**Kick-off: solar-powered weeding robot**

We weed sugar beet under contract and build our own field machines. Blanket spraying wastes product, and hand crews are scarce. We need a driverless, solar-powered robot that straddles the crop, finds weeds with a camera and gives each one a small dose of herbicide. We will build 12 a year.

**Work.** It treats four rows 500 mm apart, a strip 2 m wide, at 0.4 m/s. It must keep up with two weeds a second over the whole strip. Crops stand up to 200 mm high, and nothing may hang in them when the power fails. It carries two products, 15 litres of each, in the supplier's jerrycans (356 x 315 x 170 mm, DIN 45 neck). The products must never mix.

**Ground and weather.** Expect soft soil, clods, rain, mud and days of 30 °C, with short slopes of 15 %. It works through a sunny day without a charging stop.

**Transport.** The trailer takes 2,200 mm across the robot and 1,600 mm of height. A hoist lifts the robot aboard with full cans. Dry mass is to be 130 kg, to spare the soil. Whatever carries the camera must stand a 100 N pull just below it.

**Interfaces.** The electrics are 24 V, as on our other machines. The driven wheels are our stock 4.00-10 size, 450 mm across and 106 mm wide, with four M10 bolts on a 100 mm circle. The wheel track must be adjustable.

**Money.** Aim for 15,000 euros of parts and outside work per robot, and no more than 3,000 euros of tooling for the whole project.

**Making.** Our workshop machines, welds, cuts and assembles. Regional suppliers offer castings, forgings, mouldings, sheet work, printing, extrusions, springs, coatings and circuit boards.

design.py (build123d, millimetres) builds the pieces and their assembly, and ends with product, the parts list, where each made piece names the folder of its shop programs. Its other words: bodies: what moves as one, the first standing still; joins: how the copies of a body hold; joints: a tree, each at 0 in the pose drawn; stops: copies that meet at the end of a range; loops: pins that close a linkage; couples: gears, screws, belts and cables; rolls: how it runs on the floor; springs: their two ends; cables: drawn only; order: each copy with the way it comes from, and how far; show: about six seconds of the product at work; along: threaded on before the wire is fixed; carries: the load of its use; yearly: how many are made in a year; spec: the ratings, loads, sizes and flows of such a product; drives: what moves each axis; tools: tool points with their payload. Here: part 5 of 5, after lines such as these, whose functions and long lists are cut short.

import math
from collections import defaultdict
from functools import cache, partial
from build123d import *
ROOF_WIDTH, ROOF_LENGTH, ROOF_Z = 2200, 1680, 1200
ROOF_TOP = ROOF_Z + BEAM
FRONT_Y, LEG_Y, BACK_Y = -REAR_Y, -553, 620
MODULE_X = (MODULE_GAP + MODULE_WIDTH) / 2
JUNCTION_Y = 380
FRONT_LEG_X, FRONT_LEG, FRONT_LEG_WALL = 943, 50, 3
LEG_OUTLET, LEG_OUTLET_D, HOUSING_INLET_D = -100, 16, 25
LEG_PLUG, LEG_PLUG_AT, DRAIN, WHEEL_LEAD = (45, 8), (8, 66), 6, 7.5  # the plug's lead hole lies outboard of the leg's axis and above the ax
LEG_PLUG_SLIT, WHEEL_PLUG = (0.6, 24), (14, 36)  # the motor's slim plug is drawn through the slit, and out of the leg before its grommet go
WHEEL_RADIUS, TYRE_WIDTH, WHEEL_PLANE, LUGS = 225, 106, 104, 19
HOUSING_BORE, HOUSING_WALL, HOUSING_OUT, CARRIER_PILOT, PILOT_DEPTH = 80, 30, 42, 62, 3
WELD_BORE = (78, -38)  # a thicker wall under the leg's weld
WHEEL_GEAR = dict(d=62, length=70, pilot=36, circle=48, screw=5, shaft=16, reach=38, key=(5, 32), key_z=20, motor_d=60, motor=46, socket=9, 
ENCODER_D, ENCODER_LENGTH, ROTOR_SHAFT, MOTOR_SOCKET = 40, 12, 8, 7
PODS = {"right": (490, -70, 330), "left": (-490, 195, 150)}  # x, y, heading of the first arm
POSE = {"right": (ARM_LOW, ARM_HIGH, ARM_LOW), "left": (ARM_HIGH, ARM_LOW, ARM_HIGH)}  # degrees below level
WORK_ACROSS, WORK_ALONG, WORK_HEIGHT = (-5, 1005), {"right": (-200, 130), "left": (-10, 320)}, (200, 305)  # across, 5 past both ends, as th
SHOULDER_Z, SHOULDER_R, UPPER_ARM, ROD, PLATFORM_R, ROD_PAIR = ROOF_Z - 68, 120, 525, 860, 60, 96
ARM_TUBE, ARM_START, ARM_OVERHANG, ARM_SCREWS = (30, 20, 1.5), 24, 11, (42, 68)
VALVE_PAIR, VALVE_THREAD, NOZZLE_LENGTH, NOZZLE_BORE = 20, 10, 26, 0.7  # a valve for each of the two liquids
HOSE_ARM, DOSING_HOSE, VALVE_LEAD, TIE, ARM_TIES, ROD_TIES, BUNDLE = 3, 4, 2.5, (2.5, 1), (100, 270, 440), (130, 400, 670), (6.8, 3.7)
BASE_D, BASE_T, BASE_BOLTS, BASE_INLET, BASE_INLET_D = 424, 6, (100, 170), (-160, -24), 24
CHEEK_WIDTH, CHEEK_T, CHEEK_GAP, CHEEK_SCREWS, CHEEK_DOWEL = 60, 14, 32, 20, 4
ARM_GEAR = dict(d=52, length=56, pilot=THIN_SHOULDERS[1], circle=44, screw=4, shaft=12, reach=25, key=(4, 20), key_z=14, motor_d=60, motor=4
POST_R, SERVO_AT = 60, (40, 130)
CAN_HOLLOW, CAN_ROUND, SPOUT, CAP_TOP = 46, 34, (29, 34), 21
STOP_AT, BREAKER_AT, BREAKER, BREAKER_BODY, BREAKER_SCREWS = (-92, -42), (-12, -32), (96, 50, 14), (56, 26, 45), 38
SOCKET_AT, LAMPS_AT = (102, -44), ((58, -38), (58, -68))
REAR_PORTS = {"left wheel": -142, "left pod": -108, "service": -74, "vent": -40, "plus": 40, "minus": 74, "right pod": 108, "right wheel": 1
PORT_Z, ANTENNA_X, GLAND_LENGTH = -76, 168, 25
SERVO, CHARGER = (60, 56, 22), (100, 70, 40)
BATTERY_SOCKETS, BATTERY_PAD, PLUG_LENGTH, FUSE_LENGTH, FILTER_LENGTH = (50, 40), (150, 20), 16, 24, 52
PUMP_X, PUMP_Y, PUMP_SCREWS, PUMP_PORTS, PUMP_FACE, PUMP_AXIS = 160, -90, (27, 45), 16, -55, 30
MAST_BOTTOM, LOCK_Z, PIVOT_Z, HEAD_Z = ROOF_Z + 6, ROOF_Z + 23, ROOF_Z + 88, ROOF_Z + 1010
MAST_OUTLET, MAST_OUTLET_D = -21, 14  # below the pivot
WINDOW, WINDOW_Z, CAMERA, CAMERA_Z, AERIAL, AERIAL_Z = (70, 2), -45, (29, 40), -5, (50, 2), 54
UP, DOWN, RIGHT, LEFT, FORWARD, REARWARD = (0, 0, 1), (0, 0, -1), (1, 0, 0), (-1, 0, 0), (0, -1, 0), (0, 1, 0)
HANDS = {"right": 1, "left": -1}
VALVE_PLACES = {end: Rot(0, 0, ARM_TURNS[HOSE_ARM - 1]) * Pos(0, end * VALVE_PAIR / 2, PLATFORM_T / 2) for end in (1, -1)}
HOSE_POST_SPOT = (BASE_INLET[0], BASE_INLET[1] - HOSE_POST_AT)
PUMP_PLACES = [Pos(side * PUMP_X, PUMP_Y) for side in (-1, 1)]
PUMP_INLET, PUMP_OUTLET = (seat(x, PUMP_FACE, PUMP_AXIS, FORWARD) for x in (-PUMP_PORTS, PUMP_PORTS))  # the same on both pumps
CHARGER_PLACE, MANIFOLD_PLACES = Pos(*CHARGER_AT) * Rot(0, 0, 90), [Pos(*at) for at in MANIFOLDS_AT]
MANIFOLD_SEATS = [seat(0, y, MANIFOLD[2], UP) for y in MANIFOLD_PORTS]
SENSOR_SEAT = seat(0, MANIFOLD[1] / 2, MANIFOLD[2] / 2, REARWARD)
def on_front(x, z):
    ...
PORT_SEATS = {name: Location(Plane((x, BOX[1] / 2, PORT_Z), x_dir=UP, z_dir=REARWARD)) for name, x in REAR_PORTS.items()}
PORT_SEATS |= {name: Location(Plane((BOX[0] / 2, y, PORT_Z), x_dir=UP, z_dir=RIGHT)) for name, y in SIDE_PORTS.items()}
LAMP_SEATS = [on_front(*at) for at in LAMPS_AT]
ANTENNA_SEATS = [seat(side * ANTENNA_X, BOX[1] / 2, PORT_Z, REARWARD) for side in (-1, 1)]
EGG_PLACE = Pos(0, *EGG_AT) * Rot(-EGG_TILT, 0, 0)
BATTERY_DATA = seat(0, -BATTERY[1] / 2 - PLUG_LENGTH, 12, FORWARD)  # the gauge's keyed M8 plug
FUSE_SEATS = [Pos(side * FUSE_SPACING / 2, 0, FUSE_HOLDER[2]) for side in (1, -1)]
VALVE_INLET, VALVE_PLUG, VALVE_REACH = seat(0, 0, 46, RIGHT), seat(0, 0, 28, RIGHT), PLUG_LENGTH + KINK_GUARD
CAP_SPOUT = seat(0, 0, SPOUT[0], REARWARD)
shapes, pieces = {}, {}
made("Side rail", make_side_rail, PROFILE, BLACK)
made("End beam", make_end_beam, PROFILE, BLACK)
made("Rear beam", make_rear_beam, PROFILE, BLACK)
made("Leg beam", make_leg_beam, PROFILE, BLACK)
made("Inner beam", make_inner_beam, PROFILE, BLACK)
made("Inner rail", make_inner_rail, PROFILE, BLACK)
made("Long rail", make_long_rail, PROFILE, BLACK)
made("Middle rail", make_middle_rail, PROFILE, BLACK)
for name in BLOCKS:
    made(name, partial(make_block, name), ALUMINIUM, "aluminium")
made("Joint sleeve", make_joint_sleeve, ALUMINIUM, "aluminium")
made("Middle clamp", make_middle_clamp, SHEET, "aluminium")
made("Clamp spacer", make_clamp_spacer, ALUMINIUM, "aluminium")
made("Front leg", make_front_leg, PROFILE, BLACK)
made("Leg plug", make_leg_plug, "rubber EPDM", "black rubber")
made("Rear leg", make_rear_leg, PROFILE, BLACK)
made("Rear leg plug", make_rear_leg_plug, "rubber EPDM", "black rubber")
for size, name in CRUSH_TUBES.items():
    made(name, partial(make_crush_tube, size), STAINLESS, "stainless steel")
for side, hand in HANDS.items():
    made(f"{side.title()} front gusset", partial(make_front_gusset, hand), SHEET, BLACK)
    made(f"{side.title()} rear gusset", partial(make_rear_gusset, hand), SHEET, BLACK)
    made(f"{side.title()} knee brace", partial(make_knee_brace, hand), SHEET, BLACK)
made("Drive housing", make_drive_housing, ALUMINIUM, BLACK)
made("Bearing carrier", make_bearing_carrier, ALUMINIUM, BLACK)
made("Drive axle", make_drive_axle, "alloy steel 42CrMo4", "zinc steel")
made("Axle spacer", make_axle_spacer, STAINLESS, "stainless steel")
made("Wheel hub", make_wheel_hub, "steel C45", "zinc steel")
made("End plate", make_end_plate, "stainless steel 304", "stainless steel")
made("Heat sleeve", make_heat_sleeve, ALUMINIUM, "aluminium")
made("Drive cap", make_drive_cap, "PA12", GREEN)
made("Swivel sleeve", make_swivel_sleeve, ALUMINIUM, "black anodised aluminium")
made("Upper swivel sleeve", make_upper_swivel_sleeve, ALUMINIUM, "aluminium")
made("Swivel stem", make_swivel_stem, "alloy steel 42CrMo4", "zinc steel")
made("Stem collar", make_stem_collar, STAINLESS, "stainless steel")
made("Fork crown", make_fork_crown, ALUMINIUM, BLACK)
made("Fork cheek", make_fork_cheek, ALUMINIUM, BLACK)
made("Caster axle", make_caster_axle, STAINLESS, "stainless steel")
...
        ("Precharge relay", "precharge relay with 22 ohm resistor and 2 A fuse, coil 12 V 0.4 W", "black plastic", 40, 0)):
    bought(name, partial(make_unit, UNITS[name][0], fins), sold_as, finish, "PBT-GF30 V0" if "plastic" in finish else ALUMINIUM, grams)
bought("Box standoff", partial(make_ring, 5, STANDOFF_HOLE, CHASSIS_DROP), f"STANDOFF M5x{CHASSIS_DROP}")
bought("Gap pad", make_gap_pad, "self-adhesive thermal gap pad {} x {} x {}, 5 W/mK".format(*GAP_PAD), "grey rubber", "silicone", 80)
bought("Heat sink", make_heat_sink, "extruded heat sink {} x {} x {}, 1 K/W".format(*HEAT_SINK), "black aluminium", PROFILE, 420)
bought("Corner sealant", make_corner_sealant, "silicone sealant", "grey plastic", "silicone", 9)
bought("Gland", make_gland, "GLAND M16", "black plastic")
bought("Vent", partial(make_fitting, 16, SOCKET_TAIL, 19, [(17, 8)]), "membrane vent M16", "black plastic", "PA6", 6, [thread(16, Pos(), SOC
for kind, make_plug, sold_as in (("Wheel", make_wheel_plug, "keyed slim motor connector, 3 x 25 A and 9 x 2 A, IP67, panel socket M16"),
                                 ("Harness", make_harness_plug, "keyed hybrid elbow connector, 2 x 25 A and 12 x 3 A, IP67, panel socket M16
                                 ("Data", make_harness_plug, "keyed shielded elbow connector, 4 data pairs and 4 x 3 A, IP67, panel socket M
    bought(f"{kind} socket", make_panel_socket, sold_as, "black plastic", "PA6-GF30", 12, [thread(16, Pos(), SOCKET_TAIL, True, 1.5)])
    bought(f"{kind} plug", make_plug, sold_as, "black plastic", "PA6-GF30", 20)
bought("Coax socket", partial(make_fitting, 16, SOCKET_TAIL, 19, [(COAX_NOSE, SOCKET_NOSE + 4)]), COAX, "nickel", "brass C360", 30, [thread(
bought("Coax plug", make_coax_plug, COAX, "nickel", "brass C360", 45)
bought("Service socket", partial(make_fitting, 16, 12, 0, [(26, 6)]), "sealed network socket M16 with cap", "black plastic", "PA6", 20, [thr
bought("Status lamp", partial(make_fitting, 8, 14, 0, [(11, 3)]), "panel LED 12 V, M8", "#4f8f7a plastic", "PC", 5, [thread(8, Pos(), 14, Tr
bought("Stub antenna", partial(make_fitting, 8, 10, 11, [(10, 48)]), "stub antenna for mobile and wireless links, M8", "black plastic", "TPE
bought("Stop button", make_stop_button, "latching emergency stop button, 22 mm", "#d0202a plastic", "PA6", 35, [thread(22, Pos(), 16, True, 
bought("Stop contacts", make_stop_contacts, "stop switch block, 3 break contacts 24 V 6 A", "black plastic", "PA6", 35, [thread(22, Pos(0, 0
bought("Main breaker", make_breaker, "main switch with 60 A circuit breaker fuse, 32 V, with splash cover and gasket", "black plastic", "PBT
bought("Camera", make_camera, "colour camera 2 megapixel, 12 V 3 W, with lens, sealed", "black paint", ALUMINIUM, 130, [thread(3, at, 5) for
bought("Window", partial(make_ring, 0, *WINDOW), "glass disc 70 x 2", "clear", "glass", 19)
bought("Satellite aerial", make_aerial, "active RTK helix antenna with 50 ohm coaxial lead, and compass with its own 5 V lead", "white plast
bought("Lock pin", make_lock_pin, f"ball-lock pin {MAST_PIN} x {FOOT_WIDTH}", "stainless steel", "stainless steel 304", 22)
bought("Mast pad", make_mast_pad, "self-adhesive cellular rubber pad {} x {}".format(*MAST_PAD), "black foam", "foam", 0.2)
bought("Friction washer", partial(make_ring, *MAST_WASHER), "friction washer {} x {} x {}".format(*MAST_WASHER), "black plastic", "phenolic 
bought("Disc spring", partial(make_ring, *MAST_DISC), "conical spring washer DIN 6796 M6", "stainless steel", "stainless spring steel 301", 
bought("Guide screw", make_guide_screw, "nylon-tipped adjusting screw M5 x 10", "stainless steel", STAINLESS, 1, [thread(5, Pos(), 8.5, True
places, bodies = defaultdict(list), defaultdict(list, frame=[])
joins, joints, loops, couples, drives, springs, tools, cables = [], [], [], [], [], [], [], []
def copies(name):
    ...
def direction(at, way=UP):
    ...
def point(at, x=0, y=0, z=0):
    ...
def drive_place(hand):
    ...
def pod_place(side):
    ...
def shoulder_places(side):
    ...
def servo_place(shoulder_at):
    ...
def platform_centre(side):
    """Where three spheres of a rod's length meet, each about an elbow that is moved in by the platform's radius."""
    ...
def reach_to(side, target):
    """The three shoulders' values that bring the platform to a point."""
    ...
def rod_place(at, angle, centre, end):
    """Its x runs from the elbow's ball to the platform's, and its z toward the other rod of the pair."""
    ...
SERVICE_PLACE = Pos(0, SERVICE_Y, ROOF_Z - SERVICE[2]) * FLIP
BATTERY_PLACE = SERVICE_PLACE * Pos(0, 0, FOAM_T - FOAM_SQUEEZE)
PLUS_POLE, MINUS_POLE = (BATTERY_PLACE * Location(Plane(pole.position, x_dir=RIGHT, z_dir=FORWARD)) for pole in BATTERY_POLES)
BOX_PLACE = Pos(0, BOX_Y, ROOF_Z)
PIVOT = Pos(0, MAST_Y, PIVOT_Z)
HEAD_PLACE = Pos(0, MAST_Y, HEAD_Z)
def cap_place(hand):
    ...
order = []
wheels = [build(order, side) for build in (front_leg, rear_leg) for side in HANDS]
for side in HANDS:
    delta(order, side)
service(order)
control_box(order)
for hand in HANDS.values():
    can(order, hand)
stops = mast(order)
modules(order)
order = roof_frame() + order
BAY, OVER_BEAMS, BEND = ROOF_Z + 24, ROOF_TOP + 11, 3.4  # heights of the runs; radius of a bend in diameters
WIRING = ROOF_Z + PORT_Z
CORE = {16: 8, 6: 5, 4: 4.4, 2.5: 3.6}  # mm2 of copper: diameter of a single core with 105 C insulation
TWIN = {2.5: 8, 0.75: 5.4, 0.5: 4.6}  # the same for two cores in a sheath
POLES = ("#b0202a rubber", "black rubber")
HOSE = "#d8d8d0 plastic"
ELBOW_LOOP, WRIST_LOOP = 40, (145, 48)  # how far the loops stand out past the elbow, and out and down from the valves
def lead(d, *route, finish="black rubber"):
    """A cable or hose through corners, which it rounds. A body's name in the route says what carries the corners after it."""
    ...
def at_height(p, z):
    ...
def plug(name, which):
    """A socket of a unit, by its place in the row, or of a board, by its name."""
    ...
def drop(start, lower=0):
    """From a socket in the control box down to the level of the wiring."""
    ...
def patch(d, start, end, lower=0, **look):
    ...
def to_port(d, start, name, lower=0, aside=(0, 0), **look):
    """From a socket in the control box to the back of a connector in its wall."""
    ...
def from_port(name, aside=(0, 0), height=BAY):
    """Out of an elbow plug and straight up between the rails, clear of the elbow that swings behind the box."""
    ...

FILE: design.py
def battery_wiring():
    """Plus and minus are single cores: 16 mm2 to the control box, and 4 mm2 from the charger. A CAN pair brings the gauge's readings to the controller."""
    line = point(BOX_PLACE * on_front(*BREAKER_AT), 14, -BREAKER_BODY[1] / 2, -30)
    main, charge = (point(PLUS_POLE * way, z=FUSE_LENGTH) for way in FUSE_SEATS)
    minus = [point(MINUS_POLE, 0, y, FUSE_LENGTH) for y in (-5, 7)]
    for start, name, end, finish in zip((line, plug("Fuse block", -10)), ("plus", "minus"), (main, minus[0]), POLES):
        gland = BOX_PLACE * PORT_SEATS[name]
        behind, rise = [point(gland, z=-60)] * (name == "plus"), point(gland, z=GLAND_LENGTH + 30)
        fall = Vector(rise.X, -280 + 20 * (name == "plus"), BAY)
        lead(CORE[16], *drop(start), *behind, rise, at_height(rise, BAY), fall, at_height(fall, end.Z) + Vector(0, 20, 0), end - Vector(0, 40, 0), end, finish=finish)
    for which, end, finish, x, low in zip((-30, -20), (charge, minus[1]), POLES, (-104, -112), (ROOF_Z - 84, ROOF_Z - 76)):
        start = point(SERVICE_PLACE * CHARGER_PLACE, which, 0, CHARGER[2])
        lead(CORE[4], start, at_height(start, low), (x, 80, low), (x, end.Y - 22, low), end - Vector(0, 22, 0), end, finish=finish)
    gauge, (mouth, bay) = point(BATTERY_PLACE * BATTERY_DATA), from_port("service", (-7, 0))
    to_port(3, plug("Controller board", "battery"), "service", 12, (0, 5))
    lead(3, mouth, bay, (bay.X, -215, BAY), (bay.X, -215, gauge.Z), gauge - Vector(0, 45, 0), gauge)


def box_wiring():
    load = point(BOX_PLACE * on_front(*BREAKER_AT), -14, -BREAKER_BODY[1] / 2, -30)
    contacts = [point(BOX_PLACE * on_front(*STOP_AT), x, -20, -30) for x in (-12, -6, 0, 6, 12)]
    for start, end, lower in ((load, plug("Contactor", 20), 14), (plug("Contactor", 11), plug("Fuse block", 35), 24), (plug("Contactor", 2), plug("Fuse block", 12), 34)):
        patch(CORE[16], start, end, lower, finish=POLES[0])
    for finish, way, terminal in zip(POLES, (-19, -25), (-10, -16)):
        patch(CORE[6], plug("Fuse block", way), plug("Wheel drive", terminal), 12, finish=finish)
    patch(TWIN[0.75], plug("Fuse block", 27), plug("Converter", -20), 8)
    patch(TWIN[0.75], plug("Fuse block", -1), plug("Valve board", "supply"), 26)
    patch(TWIN[0.5], plug("Contactor", -7), plug("Precharge relay", 5), 4)
    patch(TWIN[0.5], plug("Converter", 20), plug("Vision computer", 50), 2)
    patch(3, plug("Converter", 6), plug("Receiver", 24), -10)
    patch(3, plug("Converter", -8), plug("Controller board", "supply"), -8)
    patch(3, plug("Fuse block", 31), plug("Controller board", "standby"), -14)
    patch(3, plug("Controller board", "converter"), plug("Converter", 13), -18)
    patch(3, plug("Controller board", "coil"), contacts[4], -2)
    patch(3, contacts[3], plug("Contactor", -14), 6)
    patch(3, plug("Controller board", "precharge"), contacts[2], 10)
    patch(3, contacts[1], plug("Precharge relay", -5), 16)
    patch(3, plug("Controller board", "stop"), contacts[0], 0)
    patch(3, plug("Controller board", "mirror"), plug("Contactor", -20), -4)
    patch(3, plug("Controller board", "computer"), plug("Vision computer", -50), -6)
    patch(3, plug("Controller board", "wheels"), plug("Wheel drive", 10), -10)
    patch(3, plug("Controller board", "valves"), plug("Valve board", "bus"), -16)
    patch(3, plug("Receiver", 12), plug("Vision computer", 20), -2)
    for d, start, at, depth in ((2.5, plug("Converter", -14), LAMP_SEATS[0], 14), (2.5, plug("Controller board", "lamp"), LAMP_SEATS[1], 14),
                                (4, plug("Vision computer", -30), on_front(*SOCKET_AT), 12), *((3, plug("Receiver", which), s, 10) for which, s in zip((0, -12), ANTENNA_SEATS))):
        behind = point(BOX_PLACE * at, z=-depth - 22)
        lead(d, *drop(start, 26), at_height(behind, WIRING - 26), behind, point(BOX_PLACE * at, z=-depth))


def solar_wiring():
    charger, low = SERVICE_PLACE * CHARGER_PLACE, ROOF_Z - 76
    for hand, which in ((1, 36), (-1, 12)):
        box, end = Vector(hand * (MODULE_X - 55), JUNCTION_Y, OVER_BEAMS), point(charger, which, 0, CHARGER[2])
        turn, fall = Vector(hand * 425, JUNCTION_Y, OVER_BEAMS), Vector(hand * 225, 255, OVER_BEAMS)  # over the pod, away from its arms
        lead(6, box, turn, (turn.X, fall.Y, OVER_BEAMS), fall, at_height(fall, low), at_height(end, low), end)


def wheel_wiring(side):
    """The motor's own lead, 3 x 1.5 mm2 with the cores of brake and encoder, runs unbroken to its plug on the control box."""
    hand, port, outlet = HANDS[side], BOX_PLACE * PORT_SEATS[f"{side} wheel"], ROOF_Z + LEG_OUTLET
    at, x, rise = drive_place(hand), hand * FRONT_LEG_X, point(port, z=WHEEL_PLUG[1] + 28)
    to_port(6, plug("Wheel drive", -32 * hand), f"{side} wheel")
    over = [point(port, z=WHEEL_PLUG[1]), rise, at_height(rise, OVER_BEAMS), (hand * 215, LEG_Y - 50, OVER_BEAMS), (hand * 240, LEG_Y - 100, BAY)]
    slack = [(x - hand * inboard, LEG_Y - ahead, BAY) for inboard, ahead in ((430, 80), (370, 210), (270, 210), (210, 80))]  # for setting the track
    leg = [(x - hand * 40, LEG_Y - 80, BAY), (x, LEG_Y - 80, outlet), (x, LEG_Y + 12, outlet), (x - hand * 12, LEG_Y + 12, outlet - 60), (x - hand * 12, LEG_Y + 12, WHEEL_RADIUS + 220)]
    beside, socket = (WELD_BORE[0] + WHEEL_GEAR["d"]) / 4, HOUSING_WALL - WHEEL_GEAR["length"] - WHEEL_GEAR["socket"]
    lead(WHEEL_LEAD, *over, *slack, *leg, point(at, 0, 130, LEG_PLUG_AT[0]), point(at, 0, beside, LEG_PLUG_AT[0]), point(at, 0, beside, socket + 7))
    brake = HOUSING_WALL - WHEEL_GEAR["length"] - WHEEL_GEAR["motor"]
    encoder = brake - WHEEL_GEAR["brake"] - 4
    lead(2, point(at, 4, 32, socket - 7), point(at, 4, 32, brake), point(at, 4, 28, brake - 12))
    lead(2, point(at, -4, 32, socket - 7), point(at, -4, 32, brake), point(at, 0, 36, encoder), point(at, 0, ENCODER_D / 2 + MOTOR_SOCKET, encoder))


def pod_wiring(side):
    hand, shoulders = HANDS[side], shoulder_places(side)
    socket = lambda k, which: point(servo_place(shoulders[k]), -which, 0, SERVO[2])
    motor_y = CHEEK_GAP / 2 + CHEEK_T + ARM_GEAR["length"]
    for k, at in enumerate(shoulders):
        for d, which, radius in ((5, -20, ARM_GEAR["motor_d"] / 2), (3, 0, ENCODER_D / 2)):
            lead(d, socket(k, which), at_height(socket(k, which), SHOULDER_Z), point(at, -radius - MOTOR_SOCKET, SERVO_AT[1] + which))
        face = -CHEEK_GAP / 2 - CHEEK_T - 12
        lead(3, socket(k, -10), at_height(socket(k, -10), SHOULDER_Z - 18), point(at, -64, motor_y - 26, -18), point(at, -64, face - 22, -18), point(at, 0, face - 26), point(at, 0, face))
    for k, following in ((1, 2), (2, 0)):
        for d, out, into, low in ((TWIN[2.5], 20, 9, 52), (3, 14.5, 3.5, 60)):
            way = [socket(k, out), *[pod_place(side).position] * (following == HOSE_ARM - 1), socket(following, into)]  # by the pod's middle, away from the hoses
            lead(d, way[0], *(at_height(corner, SHOULDER_Z - low) for corner in way), way[-1])
    for finish, way, aside in zip(POLES, {"right": (-32, -36), "left": (22, 18)}[side], (-2, 2)):
        to_port(CORE[2.5], plug("Fuse block", way), f"{side} pod", 0, (3, aside), finish=finish)
    to_port(3, plug("Controller board", side), f"{side} pod", 4, (-1, 0))
    for d, in_plug, in_grommet, end, low in ((TWIN[2.5], (0, -4), (-2.8, 3.6), socket(1, 9), 8), (3, (0, 6), (5.4, 3), socket(1, 3.5), -12)):
        inlet, over = point(pod_place(side), BASE_INLET[0] + in_grommet[0], BASE_INLET[1] + in_grommet[1]), BAY + 15  # over the hoses
        lead(d, *from_port(f"{side} pod", in_plug, over), (inlet.X - hand * 40, inlet.Y - 100, over), at_height(inlet, over),
             at_height(inlet, SHOULDER_Z - low), at_height(end, SHOULDER_Z - low), end)

def down_the_arm(side, d, end, port):
    """From the pod's inlet down the hose post, under an arm and along one of its rods to a valve.
    The loops at shoulder, elbow and platform are at least a quarter longer than any place in the work box asks."""
    at, angle, centre = shoulder_places(side)[HOSE_ARM - 1], POSE[side][HOSE_ARM - 1], platform_centre(side)
    across, in_grommet, on_post, on_rod = {DOSING_HOSE: (10.2, (2.3, -6), (2.1, 6.7), (-1.3, 7.2)), VALVE_LEAD: (6.6, (5.8, -3.6), (1.3, 9.9), (2.2, 6.2))}[d]
    swung, line, y, under = at * Rot(0, angle, 0), rod_place(at, angle, centre, end), end * across, -ARM_TUBE[1] / 2 - d / 2 - 0.2
    inlet = point(pod_place(side), BASE_INLET[0] + end * in_grommet[0], BASE_INLET[1] + in_grommet[1])
    post = point(pod_place(side), HOSE_POST_SPOT[0] + end * on_post[0], HOSE_POST_SPOT[1] + on_post[1])
    valve = Pos(centre) * Rot(0, 0, PODS[side][2]) * VALVE_PLACES[end] * port
    guard, out, sag = point(valve, z=VALVE_REACH), direction(valve), 48 + 4.5 * end + 5 * (d == DOSING_HOSE)
    before, bay = inlet + direction(pod_place(side), (-35, -50, 0)).normalized() * 60, BAY + 2.2 * end - 9 * (d == VALVE_LEAD)  # round the pod's supply cable
    return [at_height(before, bay), at_height(inlet, bay), at_height(inlet, ROOF_Z - 18), at_height(post, ROOF_Z - 50), at_height(post, SHOULDER_Z - sag),
            f"{side} arm {HOSE_ARM}", point(swung, 22 - 0.4 * y, y, 6 - sag), point(swung, 78, y, under), point(swung, UPPER_ARM - 70, y, under),
            point(swung, UPPER_ARM + ELBOW_LOOP, 2 * y, -20), f"{side} rod {HOSE_ARM}{'a' if end > 0 else 'b'}", point(line, 110, *on_rod), point(line, ROD - 175, *on_rod),
            f"{side} platform", guard + out * WRIST_LOOP[0] + Vector(0, 0, -WRIST_LOOP[1]) + direction(at, (0, -y / 2, 0)), guard + out * 12, guard]


def dosing(side, k):
    """One liquid: from the can on this side to a valve on each arm."""
    hand, pump, block, rod_end = HANDS[side], SERVICE_PLACE * PUMP_PLACES[k], SERVICE_PLACE * MANIFOLD_PLACES[k], 1 - 2 * k
    strainer, outlet = (point(pump * port, z=FILTER_LENGTH) for port in (PUMP_INLET, PUMP_OUTLET))
    spout, ahead, low = point(cap_place(hand) * CAP_SPOUT, z=SPOUT[1]), Vector(0, -1, 0), ROOF_Z - 112 - 8 * k
    lead(6, spout, at_height(spout, ROOF_Z - 24), (hand * 268, spout.Y, ROOF_Z - 24), (hand * 268, -775, ROOF_Z - 24), (hand * 268, -735, OVER_BEAMS),
         (hand * 268, -480, OVER_BEAMS), at_height(strainer + ahead * 60, BAY), strainer + ahead * 30, strainer)
    check_valve, sensor, motor = point(block * MANIFOLD_SEATS[0], z=26), point(block * SENSOR_SEAT, z=42), point(pump, 0, PUMP_FACE + 118, PUMP_AXIS)
    lead(6, outlet, outlet + ahead * 26, at_height(outlet + ahead * 26, low), at_height(check_valve, low), check_valve, finish=HOSE)
    for (arm, way), port in zip(HANDS.items(), MANIFOLD_SEATS[1:]):
        fitting = point(block * port, z=16)
        rise = Vector(way * (230 + 8 * k), fitting.Y + 20, low + 10)
        route = down_the_arm(arm, DOSING_HOSE, rod_end, VALVE_INLET)
        lead(DOSING_HOSE, fitting, at_height(fitting, rise.Z), rise, at_height(rise, route[0].Z), *route)
        route = down_the_arm(arm, VALVE_LEAD, rod_end, VALVE_PLUG)
        to_port(VALVE_LEAD, plug("Valve board", f"{arm} valve {k + 1}"), f"{arm} pod", 4 + 3 * k, (-4, 2 * rod_end))
        lead(VALVE_LEAD, *from_port(f"{arm} pod", (5 * rod_end, 4), route[0].Z), (way * (230 + 4 * k), route[0].Y - 100, route[0].Z), *route)
    for name, row in ((f"{side} pump", 2.2), (f"sensor {k + 1}", -2.2)):
        to_port(4, plug("Valve board", name), "service", 6 * k, (row, 2.2 * rod_end))
    x, under_rail = REAR_PORTS["service"] + 2.2 * rod_end, ROOF_Z - 8
    across = [(x, -190, under_rail), (hand * 112, -190, under_rail)] if hand > 0 else []
    lead(4, *from_port("service", (2.2 * rod_end, 2.2), BAY - 5), (x, -240, BAY - 5), *across, (hand * 112, -150, motor.Z), (hand * 112, motor.Y + 30, motor.Z), motor - ahead * 30, motor)
    y = sensor.Y + 36 - 6 * k
    lead(4, *from_port("service", (2.2 * rod_end, -2.2)), (x, y, BAY), (x, y, sensor.Z), (sensor.X, y, sensor.Z), sensor)


def head_wiring():
    """Camera and compass share the shielded connector. The aerial's cable is coaxial all the way to the receiver, through a bulkhead of its own."""
    inside = HEAD_PLACE * EGG_PLACE
    under_aerial = lambda x: [point(inside, x, 8, AERIAL_Z), point(inside, x, 19, 46)]
    for d, x, (across, up), start, port, aside, end in ((4, 1.6, (1.8, -0.6), [point(inside, 1.6, 5.8, 44)], "mast", 2, plug("Vision computer", -10)),
                                                        (2.5, -2, (-0.7, 2.4), under_aerial(-2), "mast", -2, plug("Receiver", -18)),
                                                        (3, -5, (-2, -0.8), under_aerial(-5), "aerial", 0, plug("Receiver", -26))):
        to_port(d, end, port, 4, (0, aside))
        outlet, fall = MAST_OUTLET + up, FRONT_Y + 90 + 2 * x
        lead(d, "mast", *start, point(HEAD_PLACE, x, -6.5, 124), point(PIVOT, x, -6.5, 30), point(PIVOT, across, -6.5, outlet), point(PIVOT, across, 26, outlet),
             "frame", (x, FRONT_Y + 20, PIVOT_Z + outlet), (x + 18, FRONT_Y + 60, ROOF_TOP + 44), (x + 18, fall, BAY), *from_port(port, (0, aside))[::-1])


battery_wiring()
box_wiring()
solar_wiring()
head_wiring()
for k, side in enumerate(HANDS):
    wheel_wiring(side)
    pod_wiring(side)
    dosing(side, k)

# At 2 bar a nozzle gives 0.3 l/min, or 0.05 to 0.25 ml in a pulse of 10 to 50 ms.
flows = [{"of": "water", "bar": 2, "in": point(valve * VALVE_INLET, z=VALVE_REACH - 2), "out": point(nozzle, z=NOZZLE_LENGTH - 1), "bore": 0.6}
         for valve, nozzle in zip(places["Dosing valve"], places["Nozzle"])]
loads = [{"on": "Mast-1", "newtons": 100, "way": FORWARD, "at": HEAD_PLACE.position}, *({"joint": wheel, "newton_metres": 80} for wheel, _ in wheels[:2])]

(DOSING, RAISED), (MIDDLE, EDGE) = WORK_HEIGHT, (WORK_ACROSS[0] + 5, WORK_ACROSS[1] - 5)  # of the strip
WEEDS = (((MIDDLE, -70), (-EDGE, 200)), ((560, WORK_ALONG["right"][0]), (-480, WORK_ALONG["left"][1])), ((EDGE, -20), (MIDDLE, 195)))  # from edge to edge of the 2 m strip
show = []
for number, (right_weed, left_weed) in enumerate(WEEDS):
    for travelled, height in ((0.6, DOSING), (1, RAISED)):
        move = {**reach_to("right", (*right_weed, height)), **reach_to("left", (*left_weed, height))}
        show.append({"move": {**move, "roll": round(800 * (number + travelled))}, "seconds": 1.2 if height == DOSING else 0.8})

if __name__ == "__main__":
    assembly = Compound(children=[
        *copies("Side rail"),  # Side rail
        *copies("End beam"),  # End beam
        *copies("Rear beam"),  # Rear beam
        *copies("Leg beam"),  # Leg beam
        *copies("Inner beam"),  # Inner beam
        *copies("Inner rail"),  # Inner rail
        *copies("Long rail"),  # Long rail
        *copies("Middle rail"),  # Middle rail
        *copies("Joint block"),  # Joint block
        *copies("Leg beam block"),  # Leg beam block
        *copies("Corner block"),  # Corner block
        *copies("Joint sleeve"),  # Joint sleeve
        *copies("Middle clamp"),  # Middle clamp
        *copies("Clamp spacer"),  # Clamp spacer
        *copies("Front leg"),  # Front leg
        *copies("Leg plug"),  # Leg plug
        *copies("Rear leg"),  # Rear leg
        *copies("Rear leg plug"),  # Rear leg plug
        *copies("Long crush tube"),  # Long crush tube
        *copies("Short crush tube"),  # Short crush tube
        *copies("Right front gusset"),  # Right front gusset
        *copies("Right rear gusset"),  # Right rear gusset
        *copies("Right knee brace"),  # Right knee brace
        *copies("Left front gusset"),  # Left front gusset
        *copies("Left rear gusset"),  # Left rear gusset
        *copies("Left knee brace"),  # Left knee brace
        *copies("Drive housing"),  # Drive housing
        *copies("Bearing carrier"),  # Bearing carrier
        *copies("Drive axle"),  # Drive axle
        *copies("Axle spacer"),  # Axle spacer
        *copies("Wheel hub"),  # Wheel hub
        *copies("End plate"),  # End plate
        *copies("Heat sleeve"),  # Heat sleeve
        *copies("Drive cap"),  # Drive cap
        *copies("Swivel sleeve"),  # Swivel sleeve
        *copies("Upper swivel sleeve"),  # Upper swivel sleeve
        *copies("Swivel stem"),  # Swivel stem
        *copies("Stem collar"),  # Stem collar
        *copies("Fork crown"),  # Fork crown
        *copies("Fork cheek"),  # Fork cheek
        *copies("Caster axle"),  # Caster axle
        *copies("Caster spacer"),  # Caster spacer
        *copies("Arm base"),  # Arm base
        *copies("Shoulder cheek"),  # Shoulder cheek
        *copies("Shoulder shaft"),  # Shoulder shaft
        *copies("Arm hub"),  # Arm hub
        *copies("Upper arm"),  # Upper arm
        *copies("Arm plug"),  # Arm plug
        *copies("Spring sleeve"),  # Spring sleeve
        *copies("Elbow bar"),  # Elbow bar
        *copies("Lower rod"),  # Lower rod
        *copies("Ball stud"),  # Ball stud
        *copies("Socket jaw"),  # Socket jaw
        *copies("Platform"),  # Platform
        *copies("Pod cover"),  # Pod cover
        *copies("Cradle"),  # Cradle
        *copies("Service plate"),  # Service plate
        *copies("Battery pad"),  # Battery pad
        *copies("Battery strap"),  # Battery strap
        *copies("Manifold"),  # Manifold
        *copies("Control box"),  # Control box
        *copies("Box lid"),  # Box lid
        *copies("Lid gasket"),  # Lid gasket
        *copies("Box hanger"),  # Box hanger
        *copies("Chassis"),  # Chassis
        *copies("Controller board"),  # Controller board
        *copies("Valve board"),  # Valve board
        *copies("Mast foot"),  # Mast foot
        *copies("Mast"),  # Mast
        *copies("Right head shell"),  # Right head shell
        *copies("Left head shell"),  # Left head shell
        *copies("Module rim"),  # Module rim
        *copies("Module laminate"),  # Module laminate
        *copies("Slot nut"),  # Slot nut
        *copies("Long slot nut"),  # Long slot nut
        *copies("Frame dowel"),  # Frame dowel
        *copies("Diamond pin"),  # Diamond pin
        *copies("Block pin"),  # Block pin
        *copies("End clamp"),  # End clamp
        *copies("Clamp pad"),  # Clamp pad
        *copies("End cap"),  # End cap
        *copies("Eye bolt"),  # Eye bolt
        *copies("Washer M4"),  # Washer M4
        *copies("Thick washer M8"),  # Thick washer M8
        *copies("Sealing washer M5"),  # Sealing washer M5
        *copies("Sealing washer M8"),  # Sealing washer M8
        *copies("Leg grommet"),  # Leg grommet
        *copies("Mast grommet"),  # Mast grommet
        *copies("Base grommet"),  # Base grommet
        *copies("Release plug"),  # Release plug
        *copies("Wheel gearbox"),  # Wheel gearbox
        *copies("Wheel gear output"),  # Wheel gear output
        *copies("Wheel stator"),  # Wheel stator
        *copies("Wheel rotor"),  # Wheel rotor
        *copies("Wheel encoder"),  # Wheel encoder
        *copies("Wheel shaft key"),  # Wheel shaft key
        *copies("Wheel brake"),  # Wheel brake
        *copies("Arm gearbox"),  # Arm gearbox
        *copies("Arm gear output"),  # Arm gear output
        *copies("Arm stator"),  # Arm stator
        *copies("Arm rotor"),  # Arm rotor
        *copies("Arm encoder"),  # Arm encoder
        *copies("Arm shaft key"),  # Arm shaft key
        *copies("Hub key"),  # Hub key
        *copies("Axle bearing inner"),  # Axle bearing inner
        *copies("Axle bearing outer"),  # Axle bearing outer
        *copies("Thin bearing inner"),  # Thin bearing inner
        *copies("Thin bearing outer"),  # Thin bearing outer
        *copies("Caster bearing inner"),  # Caster bearing inner
        *copies("Caster bearing outer"),  # Caster bearing outer
        *copies("Swivel bush"),  # Swivel bush
        *copies("Shaft seal"),  # Shaft seal
        *copies("Cap ring"),  # Cap ring
        *copies("Nozzle ring"),  # Nozzle ring
        *copies("Heat paste"),  # Heat paste
        *copies("Cap insert"),  # Cap insert
        *copies("Drive rim"),  # Drive rim
        *copies("Drive tyre"),  # Drive tyre
        *copies("Caster rim"),  # Caster rim
        *copies("Caster tyre"),  # Caster tyre
        *copies("Cheek dowel"),  # Cheek dowel
        *copies("Wave washer"),  # Wave washer
        *copies("Hub pin"),  # Hub pin
        *copies("Spring anchor"),  # Spring anchor
        *copies("Return spring of a high arm"),  # Return spring of a high arm
        *copies("Return spring of a low arm"),  # Return spring of a low arm
        *copies("Sensor magnet"),  # Sensor magnet
        *copies("Angle sensor"),  # Angle sensor
        *copies("Buffer"),  # Buffer
        *copies("Buffer post"),  # Buffer post
        *copies("Cover post"),  # Cover post
        *copies("Lid post"),  # Lid post
        *copies("Board spacer"),  # Board spacer
        *copies("Servo drive"),  # Servo drive
        *copies("Dosing valve"),  # Dosing valve
        *copies("Nozzle"),  # Nozzle
        *copies("Arm tie"),  # Arm tie
        *copies("Rod tie"),  # Rod tie
        *copies("Post tie"),  # Post tie
        *copies("Hose post"),  # Hose post
        *copies("Can"),  # Can
        *copies("Can cap"),  # Can cap
        *copies("Can coupling"),  # Can coupling
        *copies("Can strap"),  # Can strap
        *copies("Battery"),  # Battery
        *copies("Main fuse"),  # Main fuse
        *copies("Charge fuse"),  # Charge fuse
        *copies("Fuse holder"),  # Fuse holder
        *copies("Minus terminal"),  # Minus terminal
        *copies("Charger"),  # Charger
        *copies("Pump"),  # Pump
        *copies("Strainer"),  # Strainer
        *copies("Filter"),  # Filter
        *copies("Check valve"),  # Check valve
        *copies("Hose fitting"),  # Hose fitting
        *copies("Pressure sensor"),  # Pressure sensor
        *copies("Vision computer"),  # Vision computer
        *copies("Wheel drive"),  # Wheel drive
        *copies("Contactor"),  # Contactor
        *copies("Converter"),  # Converter
        *copies("Receiver"),  # Receiver
        *copies("Fuse block"),  # Fuse block
        *copies("Precharge relay"),  # Precharge relay
        *copies("Box standoff"),  # Box standoff
        *copies("Gap pad"),  # Gap pad
        *copies("Heat sink"),  # Heat sink
        *copies("Corner sealant"),  # Corner sealant
        *copies("Gland"),  # Gland
        *copies("Vent"),  # Vent
        *copies("Wheel socket"),  # Wheel socket
        *copies("Wheel plug"),  # Wheel plug
        *copies("Harness socket"),  # Harness socket
        *copies("Harness plug"),  # Harness plug
        *copies("Data socket"),  # Data socket
        *copies("Data plug"),  # Data plug
        *copies("Coax socket"),  # Coax socket
        *copies("Coax plug"),  # Coax plug
        *copies("Service socket"),  # Service socket
        *copies("Status lamp"),  # Status lamp
        *copies("Stub antenna"),  # Stub antenna
        *copies("Stop button"),  # Stop button
        *copies("Stop contacts"),  # Stop contacts
        *copies("Main breaker"),  # Main breaker
        *copies("Camera"),  # Camera
        *copies("Window"),  # Window
        *copies("Satellite aerial"),  # Satellite aerial
        *copies("Lock pin"),  # Lock pin
        *copies("Mast pad"),  # Mast pad
        *copies("Friction washer"),  # Friction washer
        *copies("Disc spring"),  # Disc spring
        *copies("Guide screw"),  # Guide screw
        *copies("Countersunk screw M5x20"),  # Countersunk screw M5x20
        *copies("Cap screw M6x20"),  # Cap screw M6x20
        *copies("Button screw M8x16"),  # Button screw M8x16
        *copies("Button screw M4x10"),  # Button screw M4x10
        *copies("Cap screw M3x8"),  # Cap screw M3x8
        *copies("Button screw M8x80"),  # Button screw M8x80
        *copies("Lock nut M8"),  # Lock nut M8
        *copies("Cap screw M8x16"),  # Cap screw M8x16
        *copies("Cap screw M8x20"),  # Cap screw M8x20
        *copies("Wheel bolt M10x16"),  # Wheel bolt M10x16
        *copies("Button screw M6x40"),  # Button screw M6x40
        *copies("Lock nut M6"),  # Lock nut M6
        *copies("Button screw M8x20"),  # Button screw M8x20
        *copies("Button screw M4x8"),  # Button screw M4x8
        *copies("Button screw M8x70"),  # Button screw M8x70
        *copies("Cap screw M4x20"),  # Cap screw M4x20
        *copies("Cap screw M4x8"),  # Cap screw M4x8
        *copies("Countersunk screw M5x16"),  # Countersunk screw M5x16
        *copies("Button screw M5x12"),  # Button screw M5x12
        *copies("Button screw M3x25"),  # Button screw M3x25
        *copies("Lock nut M3"),  # Lock nut M3
        *copies("Button screw M5x8"),  # Button screw M5x8
        *copies("Cap screw M4x10"),  # Cap screw M4x10
        *copies("Cap screw M4x35"),  # Cap screw M4x35
        *copies("Cap screw M3x6"),  # Cap screw M3x6
        *copies("Lock nut M5"),  # Lock nut M5
        *copies("Thin nut M16x1.5"),  # Thin nut M16x1.5
        *copies("Thin nut M8"),  # Thin nut M8
        *copies("Button screw M4x12"),  # Button screw M4x12
        *copies("Lock nut M4"),  # Lock nut M4
        *copies("Cap screw M8x14"),  # Cap screw M8x14
        *copies("Cap screw M8x12"),  # Cap screw M8x12
        *copies("Cap screw M8x22"),  # Cap screw M8x22
        *copies("Tapping screw 2.9x13"),  # Tapping screw 2.9x13
        *copies("Button screw M4x40"),  # Button screw M4x40
        *copies("Cap screw M6x60"),  # Cap screw M6x60
        *copies("Button screw M8x45"),  # Button screw M8x45
        *copies("Cap screw M8x55"),  # Cap screw M8x55
        *copies("Cap screw M8x45"),  # Cap screw M8x45
    ])

product = {
    "name": "Solar weeding robot",
    "yearly": 12,
    "pieces": pieces,
    "bodies": bodies,
    "joins": joins,

    "joints": joints,
    "stops": stops,
    "loops": loops,
    "couples": couples,
    "springs": springs,
    "drives": drives,
    "tools": tools,
    "rolls": {"along": FORWARD, "wheels": wheels},
    # Rails
    #   PV 36 V, 2 x 5.3 A: modules -> charger -> charge fuse (20 A, 4 mm2) -> plus pole; the charger's return goes to the minus pole.
    #   24 V, 60 A, 16 mm2: plus pole -> main fuse (80 A) -> main breaker (60 A) -> contactor and the fuse block's live bus;
    #   the fuse block's minus bus -> minus pole. All eight motors at their rated power draw 47 A, and the rest 5 A.
    #   24 V live: fuse block -> converter (5 A fuse, 0.75 mm2), and the controller board's standby plug (1 A fuse), which feeds only its logic.
    #   24 V switched, 16 mm2: contactor -> the fuse block's other bus -> wheel drive (18 A, 35 A at peak; 40 A fuse, 6 mm2),
    #   the servo drives of each pod (15 A, 20 A fuse, 2.5 mm2; at peak torque they turn slowly, and draw no more), valve board (7.5 A fuse, 0.75 mm2).
    #   12 V, 5 A: converter -> computer, receiver, and the controller board's coils and lamp; the computer feeds the camera, the receiver aerial and compass.
    #   The converter runs only while the controller enables it. At dusk, or at 20% of charge, the robot reports, parks and switches it off;
    #   the controller then takes 0.4 W, or 5 Wh in a night, and starts it again when the sun has charged the battery.
    #   5 V and 3.3 V: made in each drive and on each board for its own encoders, sensors and gate drivers.
    # Drivers and inputs
    #   Wheel motor, thermistor, brake and encoder: wheel drive, by the motor's own lead up each front leg.
    #   Arm motor, encoder and angle sensor: the servo drive beside it, by a lead each.
    #   Battery gauge (current, charge, cells, temperature): controller board, by CAN through the service connector; the board also measures the 24 V itself.
    #   Camera: computer, and compass: receiver, through the mast's shielded connector. Aerial: receiver, by 50 ohm cable through the coaxial bulkhead.
    #   Pumps, dosing valves and pressure sensors: valve board. Status lamp, contactor and precharge relay: controller board. Power lamp: converter.
    #   The precharge relay fills the drives' capacitors at 1.2 A before the contactor closes; the contactor's mirror contact shows the controller that it has opened.
    #   Stop button: two contacts break the coils of contactor and relay, so that drives, pumps and valves lose power. The third breaks the enable line,
    #   which runs with CAN to every drive and the valve board and is read by the controller. Either closes the brakes and shorts the arm motors,
    #   so that the springs lift the arms slowly. There is no fan.
    # Each of the two liquids: can -> coupling -> strainer -> pump -> filter -> check valve -> manifold -> a dosing valve and nozzle on each arm.
    # Heavy leads are single cores, red and black. Any other lead holds all the cores that its unit needs, and is drawn as one cable
    "cables": cables,
    "order": order,
    "show": show,
    "carries": [{"on": ["Cradle-1"], "newtons": 160}, {"on": ["Cradle-2"], "newtons": 160}],
    "spec": {"size": [2200, None, None], "grams": 130000, "volts": 24, "mates": [["Wheel hub-1", "PCD 100"]], "flows": flows, "loads": loads},
}
